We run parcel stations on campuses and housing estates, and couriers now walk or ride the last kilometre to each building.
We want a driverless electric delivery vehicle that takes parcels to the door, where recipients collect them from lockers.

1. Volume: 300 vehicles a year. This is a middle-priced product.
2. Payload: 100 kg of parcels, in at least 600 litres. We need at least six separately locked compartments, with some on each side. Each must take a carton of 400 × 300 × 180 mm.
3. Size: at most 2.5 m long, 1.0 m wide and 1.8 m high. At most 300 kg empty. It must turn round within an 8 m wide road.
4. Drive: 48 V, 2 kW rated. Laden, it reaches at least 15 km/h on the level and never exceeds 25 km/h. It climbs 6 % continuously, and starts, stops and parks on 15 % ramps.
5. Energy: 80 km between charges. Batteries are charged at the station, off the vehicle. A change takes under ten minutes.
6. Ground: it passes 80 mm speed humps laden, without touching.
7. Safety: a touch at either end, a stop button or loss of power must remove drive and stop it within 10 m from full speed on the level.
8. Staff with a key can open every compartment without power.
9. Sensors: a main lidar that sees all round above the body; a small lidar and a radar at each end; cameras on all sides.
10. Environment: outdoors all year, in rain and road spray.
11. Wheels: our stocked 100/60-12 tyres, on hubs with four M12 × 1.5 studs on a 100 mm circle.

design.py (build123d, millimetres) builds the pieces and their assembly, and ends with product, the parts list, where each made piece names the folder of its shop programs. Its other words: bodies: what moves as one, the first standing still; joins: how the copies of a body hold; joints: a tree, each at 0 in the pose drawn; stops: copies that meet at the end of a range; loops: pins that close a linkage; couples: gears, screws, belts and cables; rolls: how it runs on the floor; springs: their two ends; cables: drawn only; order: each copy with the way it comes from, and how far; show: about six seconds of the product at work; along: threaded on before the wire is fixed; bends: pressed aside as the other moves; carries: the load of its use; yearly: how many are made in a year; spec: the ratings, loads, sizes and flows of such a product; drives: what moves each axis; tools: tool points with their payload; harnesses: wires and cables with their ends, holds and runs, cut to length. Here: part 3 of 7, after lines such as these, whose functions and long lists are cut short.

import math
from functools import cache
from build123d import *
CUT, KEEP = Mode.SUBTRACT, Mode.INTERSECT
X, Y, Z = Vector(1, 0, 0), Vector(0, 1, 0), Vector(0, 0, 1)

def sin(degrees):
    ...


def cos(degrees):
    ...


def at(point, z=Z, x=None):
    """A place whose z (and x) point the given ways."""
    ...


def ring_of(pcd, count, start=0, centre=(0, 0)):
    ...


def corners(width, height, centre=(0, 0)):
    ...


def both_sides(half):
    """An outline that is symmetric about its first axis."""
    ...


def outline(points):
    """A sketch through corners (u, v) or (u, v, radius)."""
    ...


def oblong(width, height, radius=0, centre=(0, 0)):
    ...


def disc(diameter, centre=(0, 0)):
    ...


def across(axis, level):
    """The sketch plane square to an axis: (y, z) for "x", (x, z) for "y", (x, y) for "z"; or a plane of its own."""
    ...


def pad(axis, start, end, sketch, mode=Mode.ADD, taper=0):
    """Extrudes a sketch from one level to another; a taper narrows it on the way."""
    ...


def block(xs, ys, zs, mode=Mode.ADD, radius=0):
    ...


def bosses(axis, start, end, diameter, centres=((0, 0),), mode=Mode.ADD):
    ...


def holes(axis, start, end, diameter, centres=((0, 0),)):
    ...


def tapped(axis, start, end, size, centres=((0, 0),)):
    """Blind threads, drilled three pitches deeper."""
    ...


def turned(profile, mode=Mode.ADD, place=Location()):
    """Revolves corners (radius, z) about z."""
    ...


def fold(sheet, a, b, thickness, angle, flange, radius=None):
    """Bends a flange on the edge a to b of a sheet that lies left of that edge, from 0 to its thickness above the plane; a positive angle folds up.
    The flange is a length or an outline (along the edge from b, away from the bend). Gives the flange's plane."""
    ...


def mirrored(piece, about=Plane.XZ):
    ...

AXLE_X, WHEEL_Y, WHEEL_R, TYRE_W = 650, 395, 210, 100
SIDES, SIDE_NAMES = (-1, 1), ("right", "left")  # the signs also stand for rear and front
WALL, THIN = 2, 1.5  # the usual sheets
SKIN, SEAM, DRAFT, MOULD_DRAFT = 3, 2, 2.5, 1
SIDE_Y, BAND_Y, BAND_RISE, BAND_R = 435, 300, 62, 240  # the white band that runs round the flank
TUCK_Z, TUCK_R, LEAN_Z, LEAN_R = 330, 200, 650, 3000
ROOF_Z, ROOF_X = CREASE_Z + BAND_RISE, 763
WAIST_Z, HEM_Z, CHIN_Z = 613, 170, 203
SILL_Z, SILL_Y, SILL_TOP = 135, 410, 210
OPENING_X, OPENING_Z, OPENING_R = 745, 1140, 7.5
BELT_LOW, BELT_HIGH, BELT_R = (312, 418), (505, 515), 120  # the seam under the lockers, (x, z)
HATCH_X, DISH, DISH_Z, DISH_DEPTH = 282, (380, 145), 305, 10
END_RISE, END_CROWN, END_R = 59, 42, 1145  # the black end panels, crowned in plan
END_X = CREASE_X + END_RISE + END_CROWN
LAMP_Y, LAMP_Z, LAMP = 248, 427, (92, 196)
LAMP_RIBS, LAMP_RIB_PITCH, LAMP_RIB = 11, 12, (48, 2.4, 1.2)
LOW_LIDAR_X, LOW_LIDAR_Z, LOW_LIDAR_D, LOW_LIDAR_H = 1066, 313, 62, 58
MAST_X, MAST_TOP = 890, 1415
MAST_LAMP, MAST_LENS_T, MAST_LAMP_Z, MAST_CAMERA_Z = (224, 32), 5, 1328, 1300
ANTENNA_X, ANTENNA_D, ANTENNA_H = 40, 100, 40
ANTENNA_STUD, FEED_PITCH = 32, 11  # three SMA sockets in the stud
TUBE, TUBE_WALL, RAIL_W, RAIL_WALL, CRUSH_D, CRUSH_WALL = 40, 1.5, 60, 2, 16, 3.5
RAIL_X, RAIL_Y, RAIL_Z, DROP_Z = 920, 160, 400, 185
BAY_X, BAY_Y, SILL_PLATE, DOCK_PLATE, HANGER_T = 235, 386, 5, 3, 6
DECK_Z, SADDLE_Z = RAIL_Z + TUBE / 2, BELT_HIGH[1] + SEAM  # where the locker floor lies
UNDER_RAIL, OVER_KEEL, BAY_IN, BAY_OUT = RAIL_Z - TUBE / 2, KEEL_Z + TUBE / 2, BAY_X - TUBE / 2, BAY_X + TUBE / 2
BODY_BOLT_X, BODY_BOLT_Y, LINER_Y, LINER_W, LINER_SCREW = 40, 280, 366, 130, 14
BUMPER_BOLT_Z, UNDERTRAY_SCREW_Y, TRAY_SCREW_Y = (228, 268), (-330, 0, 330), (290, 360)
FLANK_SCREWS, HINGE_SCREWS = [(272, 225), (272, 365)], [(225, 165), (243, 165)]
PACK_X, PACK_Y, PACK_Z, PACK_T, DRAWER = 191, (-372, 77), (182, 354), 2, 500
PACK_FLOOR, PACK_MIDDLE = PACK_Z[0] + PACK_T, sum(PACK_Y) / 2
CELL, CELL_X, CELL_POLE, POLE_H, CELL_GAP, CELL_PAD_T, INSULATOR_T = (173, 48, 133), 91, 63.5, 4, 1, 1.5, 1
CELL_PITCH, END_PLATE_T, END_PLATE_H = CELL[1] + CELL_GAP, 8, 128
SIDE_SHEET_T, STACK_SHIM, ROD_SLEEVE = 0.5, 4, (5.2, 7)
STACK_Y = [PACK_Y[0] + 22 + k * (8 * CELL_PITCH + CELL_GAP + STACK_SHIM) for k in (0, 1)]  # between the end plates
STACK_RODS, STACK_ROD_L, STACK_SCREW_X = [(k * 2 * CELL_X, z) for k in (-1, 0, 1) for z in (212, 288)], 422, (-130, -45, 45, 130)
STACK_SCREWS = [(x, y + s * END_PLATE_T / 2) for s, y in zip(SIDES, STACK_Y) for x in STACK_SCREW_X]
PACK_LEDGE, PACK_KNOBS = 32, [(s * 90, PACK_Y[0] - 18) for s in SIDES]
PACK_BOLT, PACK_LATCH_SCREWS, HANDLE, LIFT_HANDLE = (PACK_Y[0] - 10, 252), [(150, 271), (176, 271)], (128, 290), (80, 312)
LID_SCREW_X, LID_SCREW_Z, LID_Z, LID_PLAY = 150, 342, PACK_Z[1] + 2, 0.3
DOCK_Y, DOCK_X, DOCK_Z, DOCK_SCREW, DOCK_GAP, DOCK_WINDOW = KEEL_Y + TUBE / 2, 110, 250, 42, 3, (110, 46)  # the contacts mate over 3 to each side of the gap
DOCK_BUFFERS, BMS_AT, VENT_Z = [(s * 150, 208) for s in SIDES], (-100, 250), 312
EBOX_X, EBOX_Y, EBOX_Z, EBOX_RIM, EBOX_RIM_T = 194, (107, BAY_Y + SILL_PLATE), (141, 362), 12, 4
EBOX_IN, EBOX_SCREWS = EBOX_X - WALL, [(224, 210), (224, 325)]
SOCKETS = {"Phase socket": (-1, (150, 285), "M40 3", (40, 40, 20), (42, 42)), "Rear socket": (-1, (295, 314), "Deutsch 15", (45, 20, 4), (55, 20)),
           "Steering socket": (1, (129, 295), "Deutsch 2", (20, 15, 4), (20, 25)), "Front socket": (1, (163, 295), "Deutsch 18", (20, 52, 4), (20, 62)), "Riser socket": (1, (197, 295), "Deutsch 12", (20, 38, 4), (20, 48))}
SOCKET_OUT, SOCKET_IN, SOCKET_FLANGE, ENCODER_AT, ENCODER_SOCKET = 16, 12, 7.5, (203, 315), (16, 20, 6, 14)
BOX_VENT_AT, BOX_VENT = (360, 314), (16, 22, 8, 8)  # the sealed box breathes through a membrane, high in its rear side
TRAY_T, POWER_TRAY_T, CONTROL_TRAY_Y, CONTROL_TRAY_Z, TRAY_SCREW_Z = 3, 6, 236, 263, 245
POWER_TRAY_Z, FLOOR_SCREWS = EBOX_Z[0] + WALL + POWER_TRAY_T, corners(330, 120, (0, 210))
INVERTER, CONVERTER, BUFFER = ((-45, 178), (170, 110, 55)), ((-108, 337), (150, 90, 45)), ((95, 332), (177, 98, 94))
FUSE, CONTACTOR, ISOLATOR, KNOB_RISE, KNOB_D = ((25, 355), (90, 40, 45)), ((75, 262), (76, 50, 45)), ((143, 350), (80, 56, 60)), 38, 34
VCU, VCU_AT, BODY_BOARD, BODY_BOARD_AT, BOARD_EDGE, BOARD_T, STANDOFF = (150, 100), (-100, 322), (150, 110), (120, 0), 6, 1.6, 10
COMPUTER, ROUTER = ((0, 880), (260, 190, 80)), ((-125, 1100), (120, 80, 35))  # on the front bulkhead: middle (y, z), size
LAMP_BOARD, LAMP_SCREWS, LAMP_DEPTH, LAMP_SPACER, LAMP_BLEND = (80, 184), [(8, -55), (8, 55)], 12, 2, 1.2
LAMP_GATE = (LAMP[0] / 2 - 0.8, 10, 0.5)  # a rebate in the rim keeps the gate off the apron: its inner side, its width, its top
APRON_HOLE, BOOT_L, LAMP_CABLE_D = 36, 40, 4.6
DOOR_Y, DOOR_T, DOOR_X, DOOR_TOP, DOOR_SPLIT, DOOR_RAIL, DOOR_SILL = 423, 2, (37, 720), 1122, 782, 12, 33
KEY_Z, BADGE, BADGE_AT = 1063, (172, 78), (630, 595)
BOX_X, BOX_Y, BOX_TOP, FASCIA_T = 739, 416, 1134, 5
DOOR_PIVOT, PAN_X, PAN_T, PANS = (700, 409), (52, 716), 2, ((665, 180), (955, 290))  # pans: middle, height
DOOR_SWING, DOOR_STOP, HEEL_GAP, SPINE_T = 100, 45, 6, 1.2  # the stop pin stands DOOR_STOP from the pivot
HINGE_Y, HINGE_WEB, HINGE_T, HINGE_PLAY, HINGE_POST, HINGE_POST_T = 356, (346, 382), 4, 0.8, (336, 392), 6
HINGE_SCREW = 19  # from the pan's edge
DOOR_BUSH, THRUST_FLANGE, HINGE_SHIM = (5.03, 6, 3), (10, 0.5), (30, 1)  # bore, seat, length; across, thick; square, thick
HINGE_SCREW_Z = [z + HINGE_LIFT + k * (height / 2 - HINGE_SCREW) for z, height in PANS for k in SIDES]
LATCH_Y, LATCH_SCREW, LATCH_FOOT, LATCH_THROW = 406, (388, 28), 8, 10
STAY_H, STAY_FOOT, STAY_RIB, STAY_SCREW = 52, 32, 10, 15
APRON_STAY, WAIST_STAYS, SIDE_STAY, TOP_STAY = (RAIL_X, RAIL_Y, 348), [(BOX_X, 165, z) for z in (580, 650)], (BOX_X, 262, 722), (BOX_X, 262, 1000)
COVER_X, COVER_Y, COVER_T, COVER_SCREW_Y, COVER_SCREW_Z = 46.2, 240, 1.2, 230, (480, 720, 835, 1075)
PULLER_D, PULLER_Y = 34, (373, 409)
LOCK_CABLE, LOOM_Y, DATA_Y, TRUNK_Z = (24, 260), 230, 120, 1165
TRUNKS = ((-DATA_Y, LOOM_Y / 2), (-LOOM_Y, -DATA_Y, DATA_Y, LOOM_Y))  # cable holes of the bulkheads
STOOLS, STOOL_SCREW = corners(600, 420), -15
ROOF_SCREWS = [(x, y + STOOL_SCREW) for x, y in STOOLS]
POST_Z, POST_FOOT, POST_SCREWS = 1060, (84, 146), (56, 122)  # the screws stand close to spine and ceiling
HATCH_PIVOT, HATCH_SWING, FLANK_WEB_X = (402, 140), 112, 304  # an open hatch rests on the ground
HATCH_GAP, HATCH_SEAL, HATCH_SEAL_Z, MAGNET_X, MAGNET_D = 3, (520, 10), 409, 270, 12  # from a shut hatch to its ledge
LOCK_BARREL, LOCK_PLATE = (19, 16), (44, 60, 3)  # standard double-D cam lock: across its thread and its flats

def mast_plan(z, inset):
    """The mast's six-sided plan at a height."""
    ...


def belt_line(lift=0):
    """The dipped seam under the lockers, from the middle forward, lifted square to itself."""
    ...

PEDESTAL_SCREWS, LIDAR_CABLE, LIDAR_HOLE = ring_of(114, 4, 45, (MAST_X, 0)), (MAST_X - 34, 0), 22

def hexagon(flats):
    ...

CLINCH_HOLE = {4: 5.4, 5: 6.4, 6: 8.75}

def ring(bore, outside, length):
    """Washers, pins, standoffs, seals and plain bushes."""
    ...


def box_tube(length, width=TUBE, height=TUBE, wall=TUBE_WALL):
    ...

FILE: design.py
@cache
def pack_knob():
    with BuildPart() as knob:
        turned([(0, -10), (3, -10), (3, 0), (7, 0), (7, 10), (13, 13), (13, 22, 2), (0, 22)])
        holes("z", 10, 22, 8, ring_of(29, 6))
    return knob.part


LIFT_SCREWS = [(PACK_MIDDLE + s * LIFT_HANDLE[0] / 2, LIFT_HANDLE[1]) for s in SIDES]


def make_battery_case():
    """Floor and sides; the end walls are welded in, tight all round. The floor runs on as a ledge for the knobs."""
    t, x = PACK_T, PACK_X - 2 * PACK_T
    half = [(x - 3, PACK_Y[0] - PACK_LEDGE, 8), (x - 3, PACK_Y[0] - 3), (x, PACK_Y[0]), (x, PACK_Y[1])]
    with BuildPart() as case:
        pad("z", PACK_Z[0], PACK_FLOOR, [*half, *((-p[0], *p[1:]) for p in reversed(half))])
        for edge in (((x, PACK_Y[0]), (x, PACK_Y[1])), ((-x, PACK_Y[1]), (-x, PACK_Y[0]))):
            fold(Plane.XY.offset(PACK_Z[0]), *edge, t, 90, PACK_Z[1] - PACK_Z[0] - 2 * t)
        holes("z", PACK_Z[0], PACK_FLOOR, 4.5, STACK_SCREWS)
        holes("z", PACK_Z[0], PACK_FLOOR, 7, PACK_KNOBS)
        holes("x", -PACK_X, PACK_X, 5.5, LIFT_SCREWS)
    return case.part


def pack_wall():
    x = PACK_X - PACK_T
    pad("y", 0, PACK_T, [(-x, PACK_FLOOR, PACK_T), (x, PACK_FLOOR, PACK_T), (x, PACK_Z[1]), (-x, PACK_Z[1])])
    holes("y", 0, PACK_T, CLINCH_HOLE[4], [(s * LID_SCREW_X, LID_SCREW_Z) for s in SIDES])


def make_pack_front():
    with BuildPart() as wall:
        pack_wall()
        holes("y", 0, PACK_T, 5.5, [(s * HANDLE[0] / 2, HANDLE[1]) for s in SIDES])
        holes("y", 0, PACK_T, CLINCH_HOLE[5], PACK_LATCH_SCREWS)
    return wall.part


def make_pack_back():
    with BuildPart() as wall:
        pack_wall()
        holes("y", 0, PACK_T, 5.5, [*((DOCK_X + s * DOCK_SCREW, DOCK_Z) for s in SIDES), *((BMS_AT[0] + s * 50, BMS_AT[1]) for s in SIDES)])
        holes("y", 0, PACK_T, 16.5, [(0, VENT_Z)])
        pad("y", 0, PACK_T, oblong(62, 30, 3, (DOCK_X, DOCK_Z)), CUT)
    return wall.part


def make_battery_lid():
    top = corners(2 * (PACK_X + LID_PLAY - THIN), PACK_Y[1] - PACK_Y[0] + 2 * (LID_PLAY - THIN), (0, PACK_MIDDLE))
    with BuildPart() as lid:
        pad("z", LID_Z, LID_Z + THIN, top)
        for a, b in zip(top, top[1:] + top[:1]):
            gap = (Vector(b) - Vector(a)).normalized()
            fold(Plane.XY.offset(LID_Z), Vector(a) + gap, Vector(b) - gap, THIN, -90, 22)
        holes("y", PACK_Y[0] - 5, PACK_Y[1] + 5, 4.5, [(s * LID_SCREW_X, LID_SCREW_Z) for s in SIDES])
    return lid.part


def make_lid_gasket():
    """Lines the whole lid; the case's rim squeezes it from 3 to 2."""
    with BuildPart() as gasket:
        pad("z", 0, GASKET_T, oblong(2 * PACK_X, PACK_Y[1] - PACK_Y[0], 3))
    return gasket.part


@cache
def cell():
    with BuildPart() as part:
        pad("z", 0, CELL[2], oblong(*CELL[:2], 3))
        bosses("z", CELL[2], CELL[2] + POLE_H, 16, [(s * CELL_POLE, 0) for s in SIDES])
    return part.part


@cache
def make_cell_pad():
    """Insulates a cell from its neighbour and gives as they swell."""
    with BuildPart() as sheet:
        pad("y", -CELL_PAD_T / 2, CELL_PAD_T / 2, oblong(CELL[0] - 4, END_PLATE_H - 2, 3, (0, END_PLATE_H / 2)))
    return sheet.part


def make_cell_insulator():
    with BuildPart() as sheet:
        block((2 * PACK_T + 1 - PACK_X, PACK_X - 2 * PACK_T - 1), (STACK_Y[0] + 0.5, STACK_Y[1] - 0.5), (0, INSULATOR_T), radius=3)
    return sheet.part


@cache
def make_side_insulator():
    """Covers one side of a row of cells, between the cans and the sleeved rods."""
    with BuildPart() as sheet:
        pad("x", -SIDE_SHEET_T / 2, SIDE_SHEET_T / 2, oblong(STACK_Y[1] - STACK_Y[0] - 1, CELL[2], 3, (sum(STACK_Y) / 2, CELL[2] / 2)))
    return sheet.part


@cache
def make_stack_shim():
    """Each row is measured under 3 kN, and made up to the sleeves' length with 0 to 8 of shims, in steps of 0.5."""
    with BuildPart() as shim:
        pad("y", -STACK_SHIM, 0, oblong(CELL[0] - 2, END_PLATE_H, 3, (0, END_PLATE_H / 2)))
    return shim.part


def end_plate(rod_hole):
    """Six rods draw two of these home on their sleeves, so that the floor's screws always meet them; the shims give each row its 3 kN."""
    t = END_PLATE_T
    with BuildPart() as plate:
        pad("y", -t / 2, t / 2, oblong(2 * (PACK_X - PACK_T - 1), END_PLATE_H, 3, (0, PACK_FLOOR + END_PLATE_H / 2)))
        holes("y", -t, t, rod_hole, STACK_RODS)
        tapped("z", PACK_FLOOR, PACK_FLOOR + 11, 4, [(x, 0) for x in STACK_SCREW_X])
    return plate.part


def make_front_end_plate():
    return end_plate(5)


def make_back_end_plate():
    return end_plate(5.5)


@cache
def stack_rod():
    with BuildPart() as rod:
        bosses("z", -STACK_ROD_L, 0, 5)
    return rod.part


BUSBAR_W, BUSBAR_L, BOW_LEG, TAP_Y = 20, 72, 5, 14.5


@cache
def make_busbar():
    """Its bow lets the poles move apart."""
    t, w = WALL, BUSBAR_W
    foot = (3 * t + BOW_LEG) * sin(45)
    with BuildPart() as bar:
        pad("z", 0, t, [(-w / 2, -BUSBAR_L / 2, 4), (w / 2, -BUSBAR_L / 2, 4), (w / 2, -foot), (-w / 2, -foot)])
        leg = fold(Plane.XY, (w / 2, -foot), (-w / 2, -foot), t, 45, BOW_LEG)
        leg = fold(leg, (w, BOW_LEG), (0, BOW_LEG), t, -90, BOW_LEG)
        fold(leg, (w, BOW_LEG), (0, BOW_LEG), t, 45, [(0, 0), (w, 0), (w, BUSBAR_L / 2 - foot, 4), (0, BUSBAR_L / 2 - foot, 4)])
        holes("z", 0, t, 5, [(0, s * CELL_PITCH / 2) for s in SIDES])
    return bar.part


@cache
def tap_fuse():
    with BuildPart() as fuse:
        pad("z", 0, THIN, oblong(12, 5, 1))
    return fuse.part


@cache
def lift_handle():
    # its bail is sprung flat, and is drawn so, as one piece with its plate
    half = LIFT_HANDLE[0] / 2
    with BuildPart() as handle:
        pad("z", 0, 12, oblong(2 * half + 20, 20, 4))
        pad("z", 2, 10, oblong(116, 58, 14, (0, -24)) - oblong(100, 42, 6, (0, -24)))
        holes("z", 0, 10, 5, [(-half, 0), (half, 0)])
    return handle.part


def drawer_handle():
    half = HANDLE[0] / 2
    with BuildPart() as handle:
        pad("y", -7, 7, [(-half - 7, 0), (-half - 7, 38, 14), (half + 7, 38, 14), (half + 7, 0), (half - 7, 0), (half - 7, 28, 5), (7 - half, 28, 5), (7 - half, 0)])
        holes("z", 0, 12, 5, [(-half, 0), (half, 0)])
    return handle.part


def drawer_latch():
    with BuildPart() as latch:
        block((135, BAY_IN - 10), (PACK_Y[0] - 20, PACK_Y[0]), (PACK_BOLT[1] - 10, PACK_BOLT[1] + 28), radius=2)
        holes("x", 130, BAY_IN, 8.2, [PACK_BOLT])
        holes("x", 160, 165 + LATCH_THROW, 13, [PACK_BOLT])
        holes("y", PACK_Y[0] - 20, PACK_Y[0], 5.5, PACK_LATCH_SCREWS)
    return latch.part


def drawer_bolt():
    """It shoots behind the sill plate, and the dock's buffers hold it against that without play."""
    collar = 160 + LATCH_THROW
    with BuildPart() as bolt:
        turned([(0, 112), (8, 112, 3), (8, 126), (4, 130), (4, collar), (6.4, collar), (6.4, collar + 5), (4, collar + 5), (4, BAY_IN + 6), (2.5, BAY_IN + 8), (0, BAY_IN + 8)])
    return bolt.part


@cache
def dock_buffer():
    with BuildPart() as buffer:
        turned([(2.5, 0), (7.5, 0), (7.5, 25, 2), (0, 25), (0, 8), (2.5, 8)])
    return buffer.part


def dock_half(pins):
    """Its flange lies on z = 0, its terminals reach back through the wall; the plug has two tapered guide pins."""
    face = (DOCK_Y - PACK_Y[1] - DOCK_GAP) / 2
    with BuildPart() as half:
        pad("z", 0, face, oblong(100, 36, 5))
        pad("z", -14, 0, oblong(60, 28, 3))
        holes("z", 0, face - 1, 5, [(s * DOCK_SCREW, 0) for s in SIDES])
        for s in SIDES:
            if pins:
                turned([(0, face), (4, face), (4, face + 10), (2, face + 16), (0, face + 16)], place=Pos(s * 22, 0))
            else:
                holes("z", face - 17, face, 8.4, [(s * 22, 0)])
    return half.part


def battery_manager():
    with BuildPart() as part:
        pad("z", 0, 18, oblong(130, 70, 3))
        holes("z", 0, 10, 5, [(s * 50, 0) for s in SIDES])
    return part.part


# ---------------------------------------------------------------- electrical box
def feet(unit):
    """Where a unit on a tray is screwed down."""
    (x, y), (length, width, _) = unit
    return corners(length - 12, width - 20, (x, y)) if width > 80 else [(x + s * (length / 2 - 6), y) for s in SIDES]


def board_holes(size, centre=(0, 0)):
    return [(centre[0] + k * (size[0] / 2 - BOARD_EDGE), centre[1] + s * (size[1] / 2 - BOARD_EDGE)) for k in (-1, 0, 1) for s in SIDES]


def make_electrical_box():
    """Floor and back; sides, roof and rim are welded on, tight all round. It opens toward the left hatch."""
    t, depth = WALL, EBOX_Y[1] - EBOX_Y[0] - 2 * WALL
    a, b, c, d = corners(2 * EBOX_X, EBOX_Z[1] - EBOX_Z[0] - 3 * t, (0, (sum(EBOX_Z) + t) / 2))
    with BuildPart() as box:
        pad("y", EBOX_Y[0], EBOX_Y[0] + t, [a, b, c, d])
        fold(across("y", EBOX_Y[0] + t), a, b, t, -90, depth)
        pad("y", EBOX_Y[0], EBOX_Y[0] + t, oblong(*DOCK_WINDOW, 6, (DOCK_X, DOCK_Z)), CUT)
        holes("z", EBOX_Z[0], EBOX_Z[0] + t, 5.5, FLOOR_SCREWS)
    return box.part


def make_box_roof():
    with BuildPart() as roof:
        block((-EBOX_X, EBOX_X), EBOX_Y, (0, WALL))
    return roof.part


def socket_shell(section, play=0, centre=(0, 0)):
    width, height, radius = section
    return disc(width + play, centre) if width == height == 2 * radius else oblong(width + play, height + play, radius + play / 2, centre)


def box_side(end):
    t, (back, front), (low, high) = WALL, EBOX_Y, EBOX_Z
    with BuildPart() as side:
        pad("x", -t / 2, t / 2, [(back + t, low + t, t), (front, low + t), (front, high - t), (back + t, high - t)])
        holes("x", -t, t, CLINCH_HOLE[5], [(y, TRAY_SCREW_Z) for y in TRAY_SCREW_Y])
        for e, centre, _, section, pitches in SOCKETS.values():
            if e == end:
                pad("x", -t, t, socket_shell(section, 0.5, centre), CUT)
                holes("x", -t, t, 4.5, corners(*pitches, centre))
        if end < 0:
            holes("x", -t, t, ENCODER_SOCKET[0] + 0.5, [ENCODER_AT])
            holes("x", -t, t, BOX_VENT[0] + 0.5, [BOX_VENT_AT])
    return side.part


def make_rear_box_side():
    return box_side(-1)


def make_front_box_side():
    return box_side(1)


EBOX_FACE = oblong(2 * (EBOX_X + EBOX_RIM), EBOX_Z[1] - EBOX_Z[0] + EBOX_RIM, 6, (0, (sum(EBOX_Z) + EBOX_RIM) / 2))
EBOX_MOUTH = [(-EBOX_IN, EBOX_Z[0] + WALL + EBOX_RIM, 2), (EBOX_IN, EBOX_Z[0] + WALL + EBOX_RIM, 2), (EBOX_IN, EBOX_Z[1] - WALL, 2), (-EBOX_IN, EBOX_Z[1] - WALL, 2)]
EBOX_LID_SCREWS = [*((x, z) for x in (-165, -55, 55, 165) for z in (EBOX_Z[0] + 7, EBOX_Z[1] + 5)), *corners(2 * EBOX_X + 10, 100, (0, sum(EBOX_Z) / 2 + 6))]
EBOX_LID_Y, KNOB_AT = EBOX_Y[1] + EBOX_RIM_T + SEAM, (ISOLATOR[0][0], POWER_TRAY_Z + KNOB_RISE)


def make_box_rim():
    """Takes the lid; its ears are screwed to the sill plates."""
    (x, low), (_, high) = EBOX_SCREWS
    with BuildPart() as rim:
        pad("y", 0, EBOX_RIM_T, EBOX_FACE)
        pad("y", 0, EBOX_RIM_T, oblong(2 * x + 18, high - low + 24, 6, (0, (low + high) / 2)))
        pad("y", 0, EBOX_RIM_T, EBOX_MOUTH, CUT)
        holes("y", 0, EBOX_RIM_T, 4, EBOX_LID_SCREWS)
        for centre in corners(2 * x, high - low, (0, (low + high) / 2)):
            pad("y", 0, EBOX_RIM_T, oblong(8, 5.5, 2.75, centre), CUT)
    return rim.part


def make_box_gasket():
    with BuildPart() as gasket:
        pad("y", 0, GASKET_T, EBOX_FACE)
        pad("y", 0, GASKET_T, EBOX_MOUTH, CUT)
        holes("y", 0, GASKET_T, 4.5, EBOX_LID_SCREWS)
    return gasket.part


def make_box_lid():
    with BuildPart() as lid:
        pad("y", 0, WALL, EBOX_FACE)
        holes("y", 0, WALL, 4.5, EBOX_LID_SCREWS)
        holes("y", 0, WALL, KNOB_D + 4, [KNOB_AT])
    return lid.part


def make_dock_gasket():
    """Between the dock plate and the box, squeezed from 6 to 4."""
    with BuildPart() as gasket:
        pad("y", -2 * GASKET_T, 0, oblong(DOCK_WINDOW[0] + 20, DOCK_WINDOW[1] + 20, 10) - oblong(*DOCK_WINDOW, 6))
    return gasket.part


@cache
def wall_socket(name):
    """Its flange lies on a gasket inside the wall, and has four blind inserts; the shell points out along z."""
    *_, section, pitches = SOCKETS[name]
    with BuildPart() as socket:
        pad("z", -SOCKET_IN, WALL + SOCKET_OUT, socket_shell(section))
        pad("z", -SOCKET_FLANGE, 0, oblong(pitches[0] + 10, pitches[1] + 10, 4))
        holes("z", 0.8 - SOCKET_FLANGE, 0, 4, corners(*pitches))
    return socket.part


POWER_UNITS = (INVERTER, CONVERTER, FUSE, CONTACTOR, ISOLATOR)

def make_power_tray():
    """It lies on the box's floor, and spreads the heat of controller and converter into it."""
    with BuildPart() as tray:
        block((4 - EBOX_IN, EBOX_IN - 4), (EBOX_Y[0] + 11, BAY_Y), (-POWER_TRAY_T, 0), radius=6)
        holes("z", -POWER_TRAY_T, 0, 5, [*FLOOR_SCREWS, *(p for unit in POWER_UNITS for p in feet(unit))])
    return tray.part


def make_control_tray():
    t, y0, y1 = TRAY_T, TRAY_SCREW_Y[0] - 22, BAY_Y
    x, drop = EBOX_IN - 2 * t, CONTROL_TRAY_Z - TRAY_SCREW_Z + 4
    with BuildPart() as tray:
        pad("z", -t, 0, [(-x, CONTROL_TRAY_Y, 5), (x, CONTROL_TRAY_Y, 5), (x, y1), (-x, y1)])
        for edge in (((x, y0), (x, y1)), ((-x, y1), (-x, y0))):
            fold(Plane.XY.offset(-t), *edge, t, -90, [(0, 0), (y1 - y0, 0), (y1 - y0, drop, 5), (0, drop, 5)])
        holes("x", -EBOX_X, EBOX_X, 5.5, [(y, TRAY_SCREW_Z - CONTROL_TRAY_Z) for y in TRAY_SCREW_Y])
        holes("z", -t, 0, CLINCH_HOLE[5], feet(BUFFER))
        holes("z", -t, 0, 4.2, board_holes(VCU, VCU_AT))
    return tray.part


def edge_trim():
    """Keeps the looms that pass round the control tray from chafing on its edge."""
    with BuildPart() as trim:
        pad("x", 20 - EBOX_IN, EBOX_IN - 20, oblong(9, TRAY_T + 2, 2, (3, 0)) - oblong(9, TRAY_T, 0, (4.5, 0)))
    return trim.part


def tray_unit(unit, studs=(), fins=0, knob=False):
    """A bought unit on a foot plate, with M6 terminal studs on top."""
    (x, y), (length, width, height) = unit
    with BuildPart() as part:
        pad("z", 0, 3, oblong(length, width, 4))
        pad("z", 3, height, oblong(length - 26, width, 4))
        holes("z", 0, 3, 5.5, [(u - x, v - y) for u, v in feet(unit)])
        if studs:
            bosses("z", height, height + 12, 6, studs)
        if fins:
            with Locations((0, 0, height)), GridLocations(0, 10, 1, fins):
                Box(length, 6, 20, mode=CUT)
        if knob:
            collar = EBOX_LID_Y + 6 - y
            bosses("y", width / 2, collar, KNOB_D, [(0, KNOB_RISE)])
            pad("y", collar, collar + 11, oblong(8, KNOB_D - 4, 2, (0, KNOB_RISE)))
    return part.part


def bare_board(size, fixings, hole=3.2):
    with BuildPart() as board:
        pad("z", 0, BOARD_T, oblong(*size))
        holes("z", 0, BOARD_T, hole, fixings)
    return board.part


def make_vehicle_board():
    return bare_board(VCU, board_holes(VCU))


BODY_HEADERS = {"J1": ((64, 25), -90, 4), "J2": ((-32, -44), 180, 10), "J3": ((-32, 44), 0, 10), "J4": ((64, -20), -90, 10), "J5": ((-64, 0), 90, 8)}  # Micro-Fit: place, turn, pins in a row


def make_body_board():
    pegs = [Vector(place) + Vector(s * (1.5 * pins - 3.65), 5.8).rotate(Axis.Z, turn) for place, turn, pins in BODY_HEADERS.values() for s in SIDES]
    with BuildPart() as board:
        add(bare_board(BODY_BOARD, board_holes(BODY_BOARD)))
        holes("z", 0, BOARD_T, 3, [(p.X, p.Y) for p in pegs])
    return board.part


@cache
def make_lamp_board():
    return bare_board(LAMP_BOARD, LAMP_SCREWS)


def wall_screws(unit):
    centre, (width, height, _) = unit
    return corners(width - 30, height - 30, centre) if height > 100 else [(centre[0] + s * (width / 2 - 15), centre[1]) for s in SIDES]


def wall_unit(unit, fins=0):
    (y, z), (width, height, depth) = unit
    with BuildPart() as part:
        pad("z", 0, depth, oblong(width, height, 6))
        holes("z", 0, 12, 5, [(u - y, v - z) for u, v in wall_screws(unit)])
        if fins:
            with Locations((0, 0, depth)), GridLocations(14, 0, fins, 1):
                Box(9, height, 36, mode=CUT)
    return part.part


# ---------------------------------------------------------------- locker box
INNER_X = BOX_X - WALL


def floor_line(lift, end):
    """The floor's underside from tail to nose, lifted square to itself."""
    half = [*belt_line(SEAM + lift), (end, SADDLE_Z + lift)]
    return [*((-p[0], *p[1:]) for p in reversed(half)), *half]


BODY_BOLTS = [*((BODY_BOLT_X, s * RAIL_Y, DECK_Z) for s in SIDES), *((e * AXLE_X, s * BODY_BOLT_Y, SADDLE_Z) for e in SIDES for s in SIDES)]


def make_locker_floor():
    with BuildPart() as floor:
        pad("y", -BOX_Y, BOX_Y, floor_line(0, INNER_X) + floor_line(WALL, INNER_X)[::-1])
        holes("z", 0, WAIST_Z, 9, [p[:2] for p in BODY_BOLTS])
    return floor.part


def stay_seat(y, z):
    """A point of an end panel's inner face, a glue line off it, and the face's normal there."""
    inset = SKIN + 0.22
    profile = LEAN_R + END_RISE - inset
    lean = math.degrees(math.asin(max(z - LEAN_Z, 0) / profile))
    radius = END_R - inset - profile * (1 - cos(lean))
    swing = math.degrees(math.asin(y / radius))
    return Vector(END_X - END_R + radius * cos(swing), y, z), Vector(cos(swing) * cos(lean), sin(swing) * cos(lean), sin(lean))


def stay_pair(stay):
    """The right and the left stay, each turned about x until its far flange lies on the panel."""
    _, y, z = stay
    return [at((0, s * y, z), X.cross(stay_seat(s * y, z)[1]), X) for s in SIDES]


def stay_screws(*stays):
    return [tuple((place * Pos(0, 0, k * STAY_SCREW)).position)[1:] for stay in stays for place in stay_pair(stay) for k in SIDES]


def bulkhead(fixings, trunks):
    """Its flanges point away from the lockers: two carry the lower corners, one the roof, two the end panel's top edge."""
    t, sheet = WALL, across("x", INNER_X)
    y, low, high = SIDE_Y - SKIN - 2 * t, SADDLE_Z + 13, WAIST_Z - 3
    roof, ledge = ROOF_Z - THIN - 2 * t, ROOF_Z - 6.5 - 2 * t
    half = [(BOX_Y, SADDLE_Z), (BOX_Y, low), (y, low), (y, high), (BOX_Y, high), (BOX_Y, BOX_TOP - 1.5), (BAND_Y - 10, BOX_TOP - 2.5, 3), (BAND_Y - 10, ledge), (235, ledge), (230, ledge - 6, 1.5), (225, ledge), (225, roof)]
    with BuildPart() as wall:
        pad("x", INNER_X, BOX_X, [*half, *((-p[0], *p[1:]) for p in reversed(half))])
        fold(sheet, (y, low), (y, high), t, 90, 120)
        fold(sheet, (-y, high), (-y, low), t, 90, 120)
        fold(sheet, (225, roof), (-225, roof), t, 90, ROOF_X - BOX_X - t - 2)
        fold(sheet, (BAND_Y - 10, ledge), (235, ledge), t, 90, 45)
        fold(sheet, (-235, ledge), (10 - BAND_Y, ledge), t, 90, 45)
        holes("x", INNER_X, BOX_X, 32, [(y, TRUNK_Z) for y in trunks])
        holes("x", INNER_X, BOX_X, 5.5, [*fixings, *stay_screws(*WAIST_STAYS, SIDE_STAY, TOP_STAY), *((s * HINGE_Y, z) for s in SIDES for z in HINGE_SCREW_Z)])
    return wall.part


FRONT_FIXINGS = [*wall_screws(COMPUTER), *wall_screws(ROUTER), *corners(*POST_SCREWS, (0, POST_Z))]


def make_front_bulkhead():
    return bulkhead(FRONT_FIXINGS, TRUNKS[1])


def make_rear_bulkhead():
    return bulkhead([], TRUNKS[0])


@cache
def make_hinge_post():
    """Leads the hinges' moment into floor, shelf and ceiling."""
    t = HINGE_POST_T
    with BuildPart() as post:
        block((-t / 2, t / 2), HINGE_POST, (SADDLE_Z + WALL, BOX_TOP - THIN))
        holes("x", -t, t, 6, [(HINGE_Y, z) for z in HINGE_SCREW_Z])
    return post.part


def make_divider():
    half = [(BOX_Y, DECK_Z + WALL), (BOX_Y, KEY_Z - 18), (PULLER_Y[0] - 12, KEY_Z - 18, 3), (PULLER_Y[0] - 12, KEY_Z + 18, 3), (BOX_Y, KEY_Z + 18), (BOX_Y, BOX_TOP - THIN)]
    with BuildPart() as wall:
        pad("x", -THIN / 2, THIN / 2, [*half, *((-p[0], *p[1:]) for p in reversed(half))])
        holes("x", -THIN, THIN, 4.5, [(s * LATCH_SCREW[0], z + k * LATCH_SCREW[1]) for s in SIDES for z, _ in PANS for k in SIDES])
        holes("x", -THIN, THIN, 4.5, [(s * COVER_SCREW_Y, z) for s in SIDES for z in COVER_SCREW_Z])
    return wall.part


@cache
def make_spine():
    """Parts the right lockers from the left ones."""
    with BuildPart() as wall:
        pad("y", -SPINE_T / 2, SPINE_T / 2, [(THIN / 2, DECK_Z + WALL), *floor_line(WALL, INNER_X)[3:], (INNER_X, BOX_TOP - THIN), (THIN / 2, BOX_TOP - THIN)])
    return wall.part


def make_ceiling():
    with BuildPart() as sheet:
        pad("z", -THIN, 0, oblong(2 * INNER_X, 2 * BOX_Y))
        holes("z", -THIN, 0, 20, corners(2 * LOCK_CABLE[0], 2 * LOCK_CABLE[1]))
        holes("z", -THIN, 0, 6.6, ROOF_SCREWS)
        holes("z", -THIN, 0, 4.2, board_holes(BODY_BOARD, BODY_BOARD_AT))
    return sheet.part


@cache
def make_shelf():
    """Alike at both ends, so that one shelf serves all four bays."""
    t, middle = THIN, (INNER_X + THIN / 2) / 2
    x, back, edge, notch = INNER_X - middle - 2 * t, SPINE_T / 2 + 2 * t, BOX_Y - 2 * t, INNER_X - HINGE_POST_T - middle
    sheet = Plane.XY.offset(DOOR_SPLIT)
    with BuildPart() as shelf:
        pad("z", DOOR_SPLIT, DOOR_SPLIT + t, [(-x, back), (x, back), (x, 334), (notch, 334), (notch, edge), (-notch, edge), (-notch, 334), (-x, 334)])
        fold(sheet, (30 - x, back), (x - 30, back), t, -90, 22)
        fold(sheet, (x, 30), (x, 330), t, -90, 22)
        fold(sheet, (-x, 330), (-x, 30), t, -90, 22)
        fold(sheet, (x - 45, edge), (45 - x, edge), t, -90, 13)
        holes("z", DOOR_SPLIT, DOOR_SPLIT + t, 20, [(s * (middle - LOCK_CABLE[0]), LOCK_CABLE[1]) for s in SIDES])
    return shelf.part


def door_outline(upper, inset, x1=None, radius=3):
    """A front door's edge, so far inside."""
    x0, x1 = DOOR_X[0] + inset, x1 or DOOR_X[1] - inset
    top = (DOOR_TOP if upper else DOOR_SPLIT - DOOR_RAIL / 2) - inset
    if upper:
        foot = [(x0, DOOR_SPLIT + DOOR_RAIL / 2 + inset, radius), (x1, DOOR_SPLIT + DOOR_RAIL / 2 + inset, radius)]
    else:
        foot = [(x0, BELT_LOW[1] + DOOR_SILL + inset, radius), *belt_line(DOOR_SILL + inset), (x1, BELT_HIGH[1] + DOOR_SILL + inset, radius)]
    return [*foot, (x1, top, radius), (x0, top, radius)]


def at_both_ends(start, end, points):
    for e in SIDES:
        pad("y", start, end, [(e * p[0], *p[1:]) for p in points], CUT)


@cache
def make_jamb():
    """The welded frame that the doors shut against; it is cut back where their heels swing in."""
    with BuildPart() as jamb:
        pad("y", 0, WALL, [*floor_line(0, BOX_X - 3), (BOX_X - 3, BOX_TOP, 3), (3 - BOX_X, BOX_TOP, 3)])
        for upper in (False, True):
            at_both_ends(0, WALL, door_outline(upper, 10))
            *_, (_, low, _), (_, high, _), _ = door_outline(upper, -1.5)
            at_both_ends(0, WALL, [(*p, 3) for p in corners(24, high - low, (DOOR_PIVOT[0] + 15, (low + high) / 2))])
        holes("y", 0, WALL, 16.5, [(0, KEY_Z)])
    return jamb.part


@cache
def make_fascia():
    x, top = OPENING_X - SEAM, OPENING_Z - SEAM
    end = [(INNER_X - 1, WAIST_Z), (x, WAIST_Z), (x, top, 5)]
    with BuildPart() as fascia:
        pad("y", 0, FASCIA_T, [*floor_line(0, INNER_X - 1), *end, *((-p[0], *p[1:]) for p in reversed(end))])
        for upper in (False, True):
            at_both_ends(0, FASCIA_T, door_outline(upper, -SEAM, x1=DOOR_X[1] + HEEL_GAP, radius=4))
        holes("y", 0, FASCIA_T, 16.5, [(0, KEY_Z)])
    return fascia.part


@cache
def door_skin(upper):
    with BuildPart() as skin:
        pad("y", -DOOR_T / 2, DOOR_T / 2, door_outline(upper, 0))
    return skin.part


def make_upper_door():
    return door_skin(True)


def make_lower_door():
    return door_skin(False)


SEAL_T, GASKET_T = 4.5, 3  # soft EPDM sponge, about 3 kPa when squeezed to 3 and 2


@cache
def door_seal(upper):
    with BuildPart() as seal:
        pad("y", -SEAL_T / 2, SEAL_T / 2, door_outline(upper, 1, x1=DOOR_PIVOT[0]))
        pad("y", -SEAL_T, SEAL_T, door_outline(upper, 9, x1=BOX_X), CUT)
    return seal.part


def make_upper_seal():
    return door_seal(True)


def make_lower_seal():
    return door_seal(False)


@cache
def heel_seal(upper):
    """Lines the fascia round a door's heel, which wipes past it."""
    *_, (_, low, _), (_, high, _), _ = door_outline(upper, -SEAM)
    start, end, t = DOOR_PIVOT[0] + 1, DOOR_X[1] + HEEL_GAP, GASKET_T
    lip, strip = DOOR_X[1] - 0.2, SEAM  # the pile is a third higher than the gaps, and is drawn as squeezed
    with BuildPart() as seal:
        pad("y", -t / 2, t / 2, [(start, low), (end, low, 4), (end, high, 4), (start, high), (start, high - strip), (lip, high - strip, 0.6), (lip, low + strip, 0.6), (start, low + strip)])
    return seal.part


PAN_END, PIVOT_DEPTH = 25, DOOR_Y - DOOR_T - DOOR_PIVOT[1]
DOOR_PINS, PIN_HOLE = [(DOOR_PIVOT[0], PIVOT_DEPTH), (DOOR_PIVOT[0] - DOOR_STOP, PIVOT_DEPTH)], 5.3


def stop_slot():
    with BuildSketch(mode=Mode.PRIVATE) as sketch:
        with BuildLine(mode=Mode.PRIVATE) as line:
            CenterArc(DOOR_PINS[0], DOOR_STOP, 180 - DOOR_SWING, DOOR_SWING + 1)
        SlotArc(line.wire(), PIN_HOLE)
    return sketch.face()


@cache
def door_pan(height):
    """Bonded behind the skin (z = 0); its flanges take the pivots' bushes, the stop pins and the latch bolt."""
    t, face = PAN_T, DOOR_Y - DOOR_T
    x0, x1, half = PAN_X[0] + 2 * t, PAN_X[1], height / 2 - 2 * t
    length = x1 - x0 - 2
    flange = [(0, 0), (length, 0), (length, 21, 5), (150, 21, 30), (60, 74, 30), (0, 74, 6)]
    with BuildPart() as pan:
        pad("z", 0, t, both_sides([(x0, half), (x1, half)]))
        fold(Plane.XY, (x0 + 2, -half), (x1, -half), t, 90, flange)
        fold(Plane.XY, (x1, half), (x0 + 2, half), t, 90, [(length - p[0], *p[1:]) for p in flange])
        fold(Plane.XY, (x0, half - 2), (x0, 2 - half), t, 90, [(0, 0), (2 * half - 4, 0), (2 * half - 4, PAN_END, 5), (0, PAN_END, 5)])
        for k in (1, 3):
            pad("z", 0, t, oblong((x1 - x0) / 2 - 50, height - 60, 20, (x0 + k * (x1 - x0) / 4, 0)), CUT)
        holes("y", -height, height, DOOR_BUSH[1], DOOR_PINS[:1])  # H7, reamed in line after folding
        pad("y", -height, height, stop_slot(), CUT)
        pad("x", PAN_X[0], x0, oblong(16, 10, 0.6, (0, face - LATCH_Y - 0.8)), CUT)
    return pan.part


def make_lower_pan():
    return door_pan(PANS[0][1])


def make_upper_pan():
    return door_pan(PANS[1][1])


@cache
def hinge_bracket(height):
    """In the pan's coordinates: its web lies on two shims on the hinge post, its ears reach round the door's heel."""
    t, face, back = HINGE_T, DOOR_Y - DOOR_T, INNER_X - HINGE_POST_T - HINGE_SHIM[1]
    half, (far, near) = height / 2 - PAN_T - HINGE_PLAY - 2 * t, (face - y for y in HINGE_WEB)
    width, u, v = far - near, far - PIVOT_DEPTH, back - 2 * t - DOOR_PIVOT[0]
    ear = [(0, 0), (width, 0), (width, v - 3, 4), (u + 7, v - 8, 6), (u + 7, v + DOOR_STOP + 8, 6), (u - 8, v + DOOR_STOP + 8, 8), (0, 20, 8)]
    sheet = across("x", back - t)
    with BuildPart() as bracket:
        block((back - t, back), (-half, half), (near, far))
        fold(sheet, (half, near), (half, far), t, -90, ear)
        fold(sheet, (-half, far), (-half, near), t, -90, [(width - p[0], *p[1:]) for p in ear])
        holes("y", -height, height, 4, DOOR_PINS)
        holes("x", back - t, back, 4, [(k * (height / 2 - HINGE_SCREW), face - HINGE_Y) for k in SIDES])
    return bracket.part


def make_lower_hinge():
    return hinge_bracket(PANS[0][1])


def make_upper_hinge():
    return hinge_bracket(PANS[1][1])


@cache
def hinge_shim():
    """One lies under each end of a bracket. A layer peeled off one of them moves a lower door's free edge by 0.23."""
    with BuildPart() as shim:
        pad("z", 0, HINGE_SHIM[1], oblong(HINGE_SHIM[0], HINGE_SHIM[0], 2))
        holes("z", 0, HINGE_SHIM[1], 4.5)
    return shim.part


@cache
def door_bush():
    """Pressed into the pan from inside; its flange is the thrust washer."""
    (bore, seat, length), (flange, t) = DOOR_BUSH, THRUST_FLANGE
    r = seat / 2 + 0.02
    with BuildPart() as bush:
        turned([(bore / 2, -t), (flange / 2, -t), (flange / 2, 0), (r, 0), (r, length - t - 0.3), (r - 0.2, length - t), (bore / 2, length - t)])
    return bush.part


@cache
def shoulder_screw():
    with BuildPart() as part:
        turned([(0, -5), (2, -5), (2, 0), (2.5, 0), (2.5, 4), (4.5, 4), (4.5, 7), (0, 7)])
        pad("z", 4.5, 7, hexagon(2.5), CUT)
    return part.part


@cache
def door_latch():
    """In the pan's coordinates, on the divider."""
    # its ejector throws the freed door 12 open; it is drawn pushed in, as part of the case
    face = DOOR_Y - DOOR_T
    with BuildPart() as latch:
        pad("x", THIN / 2, THIN / 2 + LATCH_FOOT, oblong(70, 36, 3, (0, 25)))
        pad("x", THIN / 2, PAN_X[0] - 8, oblong(36, 36, 3, (0, 25)))
        pad("x", THIN / 2, PAN_X[0] + 8, oblong(16, 10, 2, (0, 38)))
        bosses("z", 2 * PAN_T + PAN_END, 33, 10, [(PAN_X[0] + 1, 0)])
        pad("x", 20, PAN_X[0], oblong(12.2, 8.2, 0, (0, face - LATCH_Y)), CUT)
        pad("x", 10, 14 + LATCH_THROW, oblong(18.2, 8.2, 0, (0, face - LATCH_Y)), CUT)
        holes("x", 0, PAN_X[0], 4.5, [(k * LATCH_SCREW[1], face - LATCH_SCREW[0]) for k in SIDES])
    return latch.part


@cache
def latch_bolt():
    z, tail, tip = DOOR_Y - DOOR_T - LATCH_Y, 10 + LATCH_THROW, PAN_X[0] + 7
    with BuildPart() as bolt:
        pad("y", -6, 6, [(tail, z - 4), (tip - 9, z - 4), (tip, z + 3), (tip, z + 4), (tail, z + 4)])
        pad("x", tail, tail + 4, oblong(18, 8, 0, (0, z)))
    return bolt.part


@cache
def release_puller():
    """Screws onto the key lock. The key's full turn pulls four Bowden cables, which draw the bolts of that side without power."""
    far, near = (y - DOOR_Y for y in PULLER_Y)
    with BuildPart() as puller:
        turned([(0, far), (PULLER_D / 2, far, 2), (PULLER_D / 2, near, 2), (8, near), (8, near - 8), (0, near - 8)])
    return puller.part


def lock_cover(low, high, screws, lip=0):
    """Shuts a latch and its cables off from the parcels, behind the pillar; z = 0 is the latch's height."""
    t, height = COVER_T, high - low
    back, leg = COVER_Y + 2 * t, COVER_X - THIN / 2 - 4 * t
    with BuildPart() as cover:
        pad("x", COVER_X - t, COVER_X, [(back, low), (BOX_Y - 0.5, low, 3), (BOX_Y - 0.5, high, 3), (back, high)])
        pad("x", COVER_X - t, COVER_X, oblong(80, 20, 3, (BOX_Y, 0)), CUT)
        if lip:
            pad("x", COVER_X - t, COVER_X, oblong(10, 2 * lip, 2, (BOX_Y, high)), CUT)
        wall = fold(across("x", COVER_X - t), (back, high), (back, low), t, -90, leg)
        fold(wall, (height - 26, leg), (26, leg), t, 90, 18)
        holes("x", 0, 5, 4.5, [(COVER_SCREW_Y, z) for z in screws])
    return cover.part


@cache
def make_upper_lock_cover():
    z = PANS[1][0]
    half = z - DOOR_SPLIT - THIN - 1
    return lock_cover(-half, half, [level - z for level in COVER_SCREW_Z[2:]])


@cache
def make_lower_lock_cover_a():
    """Front left and rear right."""
    z = PANS[0][0]
    return lock_cover(DECK_Z + WALL + 2 - z, DOOR_SPLIT - 4 - z, [level - z for level in COVER_SCREW_Z[:2]], lip=13)


def make_lower_lock_cover_b():
    return mirrored(make_lower_lock_cover_a())


def make_badge():
    with BuildPart() as badge:
        pad("z", 0, WALL, oblong(*BADGE, 10))
    return badge.part


def make_roof():
    a, b, c, d = corners(2 * ROOF_X, 2 * (BAND_Y - SEAM - 2 * THIN))
    with BuildPart() as roof:
        pad("z", -THIN, 0, [a, b, c, d])
        for edge in ((a, b), (c, d)):
            fold(Plane.XY.offset(-THIN), *edge, THIN, -90, 18)
        holes("z", -THIN, 0, ANTENNA_STUD + 0.5, [(ANTENNA_X, 0)])
    return roof.part


def roof_seal():
    """A strip round the roof's edge, squeezed from 3 to the seam's 2."""
    with BuildPart() as seal:
        size = (2 * ROOF_X, 2 * (BAND_Y - SEAM))
        pad("z", -6, 0, oblong(*(v + 2 * GASKET_T for v in size), GASKET_T) - oblong(*size))
    return seal.part


@cache
def make_roof_stool():
    height = ROOF_Z - THIN - BOX_TOP
    a, b, c, d = corners(120, height - 4 * THIN, (0, height / 2))
    with BuildPart() as stool:
        pad(Plane.XZ, 0, THIN, [a, b, c, d])
        for edge in ((a, b), (c, d)):
            fold(Plane.XZ, *edge, THIN, 90, 22)
        holes("z", 0, THIN, CLINCH_HOLE[5], [(0, STOOL_SCREW)])
    return stool.part


@cache
def panel_stay(start, y, z):
    """A channel along x from a bulkhead or a drop post to an end panel, on which its far flange lies flat."""
    t, web, (seat, normal) = WALL, STAY_FOOT / 2, stay_seat(y, z)
    angle, sheet = normal.get_angle(X), across("y", STAY_FOOT / 2 + WALL)
    near, far, half = start + 2 * t, seat.X - (2 * t + (web - t) * sin(angle)) / cos(angle), STAY_H / 2
    with BuildPart() as stay:
        pad("y", web, web + t, both_sides([(near, half), (far, half)]))
        fold(sheet, (near, half), (near, -half), t, 90, STAY_FOOT - 2)
        fold(sheet, (far, -half), (far, half), t, 90 - angle, STAY_FOOT - 2)
        fold(sheet, (near + 8, -half), (far - 8, -half), t, 90, STAY_RIB)
        fold(sheet, (far - 8, half), (near + 8, half), t, 90, STAY_RIB)
        holes("x", start, start + t, CLINCH_HOLE[5], [(0, k * STAY_SCREW) for k in SIDES])
    return stay.part


def make_panel_stay():
    return panel_stay(*WAIST_STAYS[0])


def make_side_stay():
    """On the tail it stands right under the stop button."""
    return panel_stay(*SIDE_STAY)


def make_top_stay():
    return panel_stay(*TOP_STAY)


def make_apron_stay():
    return panel_stay(*APRON_STAY)


@cache
def make_flank_bracket():
    t, low, high = WALL, BAY_Y + SILL_PLATE, SIDE_Y - SKIN
    (x, z0), (_, z1) = FLANK_SCREWS
    a, b, c, d = corners(high - low - 4 * t, z1 - z0 + 24, ((low + high) / 2, 0))
    with BuildPart() as bracket:
        pad("x", FLANK_WEB_X, FLANK_WEB_X + t, [a, b, c, d])
        fold(across("x", FLANK_WEB_X), b, c, t, 90, 40)
        fold(across("x", FLANK_WEB_X), d, a, t, -90, FLANK_WEB_X - x + 5)
        holes("y", low, low + t, 5.5, [(x, k * (z1 - z0) / 2) for k in SIDES])
    return bracket.part


@cache
def hatch_hinge_leaf():
    """About the pin, which lies along x; the leaf is screwed to a sill plate."""
    y, z = BAY_Y + SILL_PLATE - HATCH_PIVOT[0], HINGE_SCREWS[0][1] - HATCH_PIVOT[1]
    with BuildPart() as leaf:
        block((-16, 16), (y, y + 2), (-2, z + 8))
        for s in SIDES:
            block((s * 9, s * 16), (y, 0), (-2, 1))
            bosses("x", s * 9, s * 16, 8)
        bosses("x", -16, 16, 4)
        holes("y", y, y + 2, 5.5, [(s * (HINGE_SCREWS[1][0] - HINGE_SCREWS[0][0]) / 2, z) for s in SIDES])
    return leaf.part


@cache
def hatch_hinge_flap():
    run = (SIDE_Y - SILL_Y) / (SILL_TOP - SILL_Z)
    inside = lambda z: SIDE_Y - SKIN * math.hypot(1, run) - (SILL_TOP - HATCH_PIVOT[1] - z) * run - HATCH_PIVOT[0]
    with BuildPart() as flap:
        pad("x", -8.9, 8.9, [(0, -2), (inside(-2), -2), (inside(17), 17), (inside(17) - 2.5, 17), (inside(2) - 2.5, 2), (0, 2)])
        pad("x", -3, 3, [(inside(17), 17), (inside(60), 60), (inside(60) - 2.5, 60), (inside(17) - 2.5, 17)])
        pad("x", -16, 16, [(inside(36), 36), (inside(60), 60), (inside(60) - 2.5, 60), (inside(36) - 2.5, 36)])
        bosses("x", -8.9, 8.9, 8)
        holes("x", -9, 9, 4.1)
    return flap.part


@cache
def make_hatch_ledge():
    """Bonded under the locker floor. The hatch shuts on its seal, and the magnets in the hatch's top corners stop on it and hold."""
    t, half = THIN, HATCH_X - SEAM
    edge = SIDE_Y - SKIN - HATCH_GAP - 2 * t
    with BuildPart() as ledge:
        block((-half, half), (BOX_Y - 20, edge), (DECK_Z - t, DECK_Z))
        fold(Plane.XY.offset(DECK_Z - t), (half, edge), (-half, edge), t, -90, [(0, 0), (2 * half, 0), (2 * half, 16, 3), (0, 16, 3)])
    return ledge.part


@cache
def hatch_seal():
    with BuildPart() as seal:
        pad("y", 0, SEAL_T, oblong(*HATCH_SEAL))
    return seal.part


def double_d(play=0):
    return disc(LOCK_BARREL[0] + play) & oblong(LOCK_BARREL[1] + play, 2 * LOCK_BARREL[0])


@cache
def make_lock_plate():
    """Bonded behind the hatch; it holds the lock's barrel by its flats."""
    with BuildPart() as plate:
        pad("z", -LOCK_PLATE[2], 0, oblong(*LOCK_PLATE[:2], 6))
        pad("z", -LOCK_PLATE[2], 0, double_d(0.2), CUT)
    return plate.part


CAM_Z, CAM_T = SILL_Y - 3.7 - SIDE_Y, 2.5  # behind the flank's turned-in edge
CAM_REACH, CAM_W, CAM_LAND, CAM_RAMP = 43, 14, 0.5, 17


@cache
def cam_lock_barrel():
    with BuildPart() as barrel:
        turned([(0, 0), (17, 0), (15, 3), (0, 3)])
        pad("z", CAM_Z + 0.1, 0, double_d())
        holes("z", CAM_Z, 3, 12.1)
    return barrel.part


@cache
def cam_lock_core():
    with BuildPart() as core:
        turned([(0, CAM_Z), (6, CAM_Z), (6, 3.1), (10, 3.1), (10, 4.5), (0, 4.5)])
        pad("z", CAM_Z - CAM_T, CAM_Z, oblong(6, 6, 1))
        holes("z", CAM_Z - CAM_T, CAM_Z + 8, 4)
        block((-1, 1), (-5, 5), (0, 5), CUT)
    return core.part


@cache
def make_lock_cam():
    """The ramp on its tip draws the hatch onto its seal."""
    foot = CAM_REACH - (CAM_T - CAM_LAND) * cos(CAM_RAMP) / sin(CAM_RAMP)
    with BuildPart() as cam:
        pad("z", 0, CAM_T, oblong(CAM_REACH + CAM_W / 2, CAM_W, 6, (CAM_REACH / 2 - CAM_W / 4, 0)) - oblong(6.2, 6.2, 1))
        pad("y", -CAM_W, CAM_W, [(foot, CAM_T), (CAM_REACH, CAM_LAND), (CAM_REACH, CAM_T)], CUT)
    return cam.part


# ---------------------------------------------------------------- mast
MAST_PLATE = 6


def make_mast_foot():
    with BuildPart() as foot:
        pad("z", 0, MAST_PLATE, oblong(*POST_FOOT, 10))
        holes("z", 0, MAST_PLATE, 5, corners(*POST_SCREWS))
    return foot.part


def mast_tube(length):
    with BuildPart() as tube:
        box_tube(length, wall=WALL)
        holes("z", -TUBE, 0, 4)  # vent
    return tube.part


ARM_X, POST_ENDS = (BOX_X + MAST_PLATE, MAST_X - TUBE / 2), (POST_Z - TUBE / 2 - 8, MAST_TOP - SKIN - MAST_PLATE)


def make_mast_arm():
    return mast_tube(ARM_X[1] - ARM_X[0])


def make_mast_post():
    return mast_tube(POST_ENDS[1] - POST_ENDS[0])


def make_mast_head():
    with BuildPart() as head:
        bosses("z", -MAST_PLATE, 0, 128)
        holes("z", -MAST_PLATE, 0, 4, [(x - MAST_X, y) for x, y in PEDESTAL_SCREWS])
        holes("z", -MAST_PLATE, 0, LIDAR_HOLE, [(LIDAR_CABLE[0] - MAST_X, 0)])
    return head.part


def mast_bush():
    """Keeps the lidar's cable off the edge of the head's hole; its plug passes through."""
    r = LIDAR_HOLE / 2 + 0.03
    with BuildPart() as bush:
        turned([(r - 2, -1.5), (r + 1.5, -1.5), (r + 1.5, 0), (r, 0), (r, MAST_PLATE - 1), (r - 0.5, MAST_PLATE - 0.2), (r - 2, MAST_PLATE - 0.2)])
    return bush.part


def make_mast_gasket():
    with BuildPart() as gasket:
        pad("z", 0, GASKET_T, outline(mast_plan(ROOF_Z + SEAM, 0)) - outline(mast_plan(ROOF_Z + SEAM, 8)))
    return gasket.part


PEDESTAL_H, PEDESTAL_D, LIDAR_D, LIDAR_H, LIDAR_SCREWS = 44, (140, 132), 98, 134, ring_of(70, 3)


def make_pedestal():
    low, high = (d / 2 for d in PEDESTAL_D)
    with BuildPart() as pedestal:
        turned([(49, 0), (low, 0), (low, 10), (high, PEDESTAL_H - 1), (high - 1, PEDESTAL_H), (10, PEDESTAL_H), (10, PEDESTAL_H - 6), (49, PEDESTAL_H - 6)])
        holes("z", 0, PEDESTAL_H, 4.5, [(x - MAST_X, y) for x, y in PEDESTAL_SCREWS])
        holes("z", 20, PEDESTAL_H, 8, [(x - MAST_X, y) for x, y in PEDESTAL_SCREWS])
        holes("z", PEDESTAL_H - 6, PEDESTAL_H, 5.5, LIDAR_SCREWS)
        holes("z", PEDESTAL_H - 6, PEDESTAL_H, LIDAR_HOLE, [(LIDAR_CABLE[0] - MAST_X, 0)])
    return pedestal.part


def lidar_base():
    """With its top cap, which the core carries."""
    r = LIDAR_D / 2
    with BuildPart() as base:
        turned([(0, -3), (9.95, -3), (9.95, 0), (r, 0), (r, 13), (r - 1.5, 13), (r - 1.5, 15), (r, 15), (r, 48), (15, 48), (15, LIDAR_H - 17), (r, LIDAR_H - 17), (r, LIDAR_H, 10), (0, LIDAR_H)])
        block((-r - 12, 0), (-14, 14), (4, 44), radius=4)
        holes("z", 0, 10, 5, LIDAR_SCREWS)
    return base.part


def lidar_window():
    # the optics turn behind a fixed window; both are drawn as one turning ring
    return ring(30.1, LIDAR_D - 1, LIDAR_H - 17 - 48 - 0.2)


def make_mast_lens():
    with BuildPart() as lens:
        pad("z", 0, MAST_LENS_T, oblong(*MAST_LAMP, 8))
    return lens.part


def mast_lamp():
    with BuildPart() as lamp:
        pad("z", 0, 6, oblong(MAST_LAMP[0] + 4, MAST_LAMP[1] + 4, 10))
        bosses("z", -16, 0, 16)
    return lamp.part


def antenna():
    with BuildPart() as puck:
        turned([(0, -12), (ANTENNA_STUD / 2, -12), (ANTENNA_STUD / 2, 0), (ANTENNA_D / 2, 0), (ANTENNA_D / 2 - 6, ANTENNA_H, 24), (0, ANTENNA_H)])
    return puck.part


# ---------------------------------------------------------------- lamps, screen and sensors; z points out of the panel
def on_end(y, z, out=0):
    """The upright part of the nose's outer face, with x toward the nearer side."""
    normal = Vector(math.sqrt(1 - (y / END_R) ** 2), y / END_R, 0)
    return Plane(Vector(END_X - END_R, 0, z) + normal * (END_R + out), x_dir=Z.cross(normal) * math.copysign(1, y), z_dir=normal)


def lamp_c(inset):
    """The C of a lamp, open toward +x."""
    x, y, bar = LAMP[0] / 2 - inset, LAMP[1] / 2 - inset, 24 - 2 * inset
    return both_sides([(-x, y, 18 - inset), (x, y, 2), (x, y - bar, 2), (bar + 8 - x, y - bar, 6 + inset)])


def gate_step(mode=Mode.ADD):
    x, width, top = LAMP_GATE
    pad("z", top, -5, oblong(16, width, 1, (x + 8, 0)), mode, -5)


@cache
def make_lamp_housing():
    with BuildPart() as housing:
        pad("z", -2, LAMP_DEPTH, oblong(*LAMP, 10), taper=MOULD_DRAFT)
        with BuildPart(mode=CUT) as hollow:
            pad("z", -2, LAMP_DEPTH - WALL, oblong(LAMP[0] - 2 * WALL, LAMP[1] - 2 * WALL, 10 - WALL), taper=MOULD_DRAFT)
            fillet(hollow.edges().group_by(Axis.Z)[-1], LAMP_BLEND)
        pad("y", -LAMP[1], LAMP[1], disc(2 * END_R, (0, -END_R)) & oblong(2 * LAMP[0], 20), CUT)
        gate_step(CUT)
        pad("z", 0, LAMP_DEPTH, lamp_c(6), CUT)
        for k in range(LAMP_RIBS):
            pad("z", LAMP_DEPTH, LAMP_DEPTH + LAMP_RIB[2], oblong(*LAMP_RIB[:2], 1, (15, (k - (LAMP_RIBS - 1) / 2) * LAMP_RIB_PITCH)), taper=15)
        for centre in LAMP_SCREWS:
            turned([(0, LAMP_SPACER + BOARD_T), (3, LAMP_SPACER + BOARD_T), (3.1, LAMP_DEPTH - 1), (0, LAMP_DEPTH - 1)], place=Pos(*centre))
        holes("z", LAMP_SPACER, LAMP_DEPTH - 1, 2.3, LAMP_SCREWS)
    return housing.part


@cache
def make_lamp_lens():
    with BuildPart() as lens:
        pad("z", 0, SKIN, lamp_c(0))
    return lens.part


@cache
def lamp_boot():
    """Buttons into the apron's hole behind a lamp, over the board's plug; its nose grips the cable's jacket."""
    r, nose, back = APRON_HOLE / 2 + 0.2, LAMP_CABLE_D / 2, -SKIN - 0.3
    with BuildPart() as boot:
        turned([(r - 3, 1.2), (r + 2, 1.2), (r + 2, 0), (r, 0), (r, back), (r + 3, back), (r + 3, back - 2), (r - 1, back - 2), (r - 3, -20), (nose + 2, 10 - BOOT_L), (nose + 2, -BOOT_L),
                (nose, -BOOT_L), (nose, 11 - BOOT_L), (r - 5, -19), (r - 3, back - 2)])
    return boot.part


VISOR_T, SPIGOT, POST_THREAD = 6, 9, 17
CRADLE_X, CRADLE_FOOT, CRADLE_BOSS, CRADLE_BLEND = 1103, 236, (END_X + 2, END_X + 5), 2
LOW_LIDAR_SCREWS = [(LOW_LIDAR_X, s * 20) for s in SIDES]


def cradle_plan(inset):
    return both_sides([(END_X - 20, 118 - inset), (END_X + 30 - inset / 2, 116 - inset, 20 - inset), (CRADLE_X - inset, 62 - inset / 2, 25 - inset)])


def cradle_body(inset, mode=Mode.ADD):
    levels = ((CRADLE_FOOT, 0), (LOW_LIDAR_Z - 5 - inset / 2, 2.5), (LOW_LIDAR_Z - inset, 7 - inset / 2))
    with BuildPart(mode=Mode.PRIVATE) as body:
        loft([across("z", z) * outline(cradle_plan(inset + drawn_in)) for z, drawn_in in levels], ruled=True)
        fillet([e for e in body.edges().filter_by(Plane.XY) if e.center().Z > CRADLE_FOOT + 1 and e.center().X > END_X - 19], CRADLE_BLEND + SKIN - inset)
    add(body.part, mode=mode)
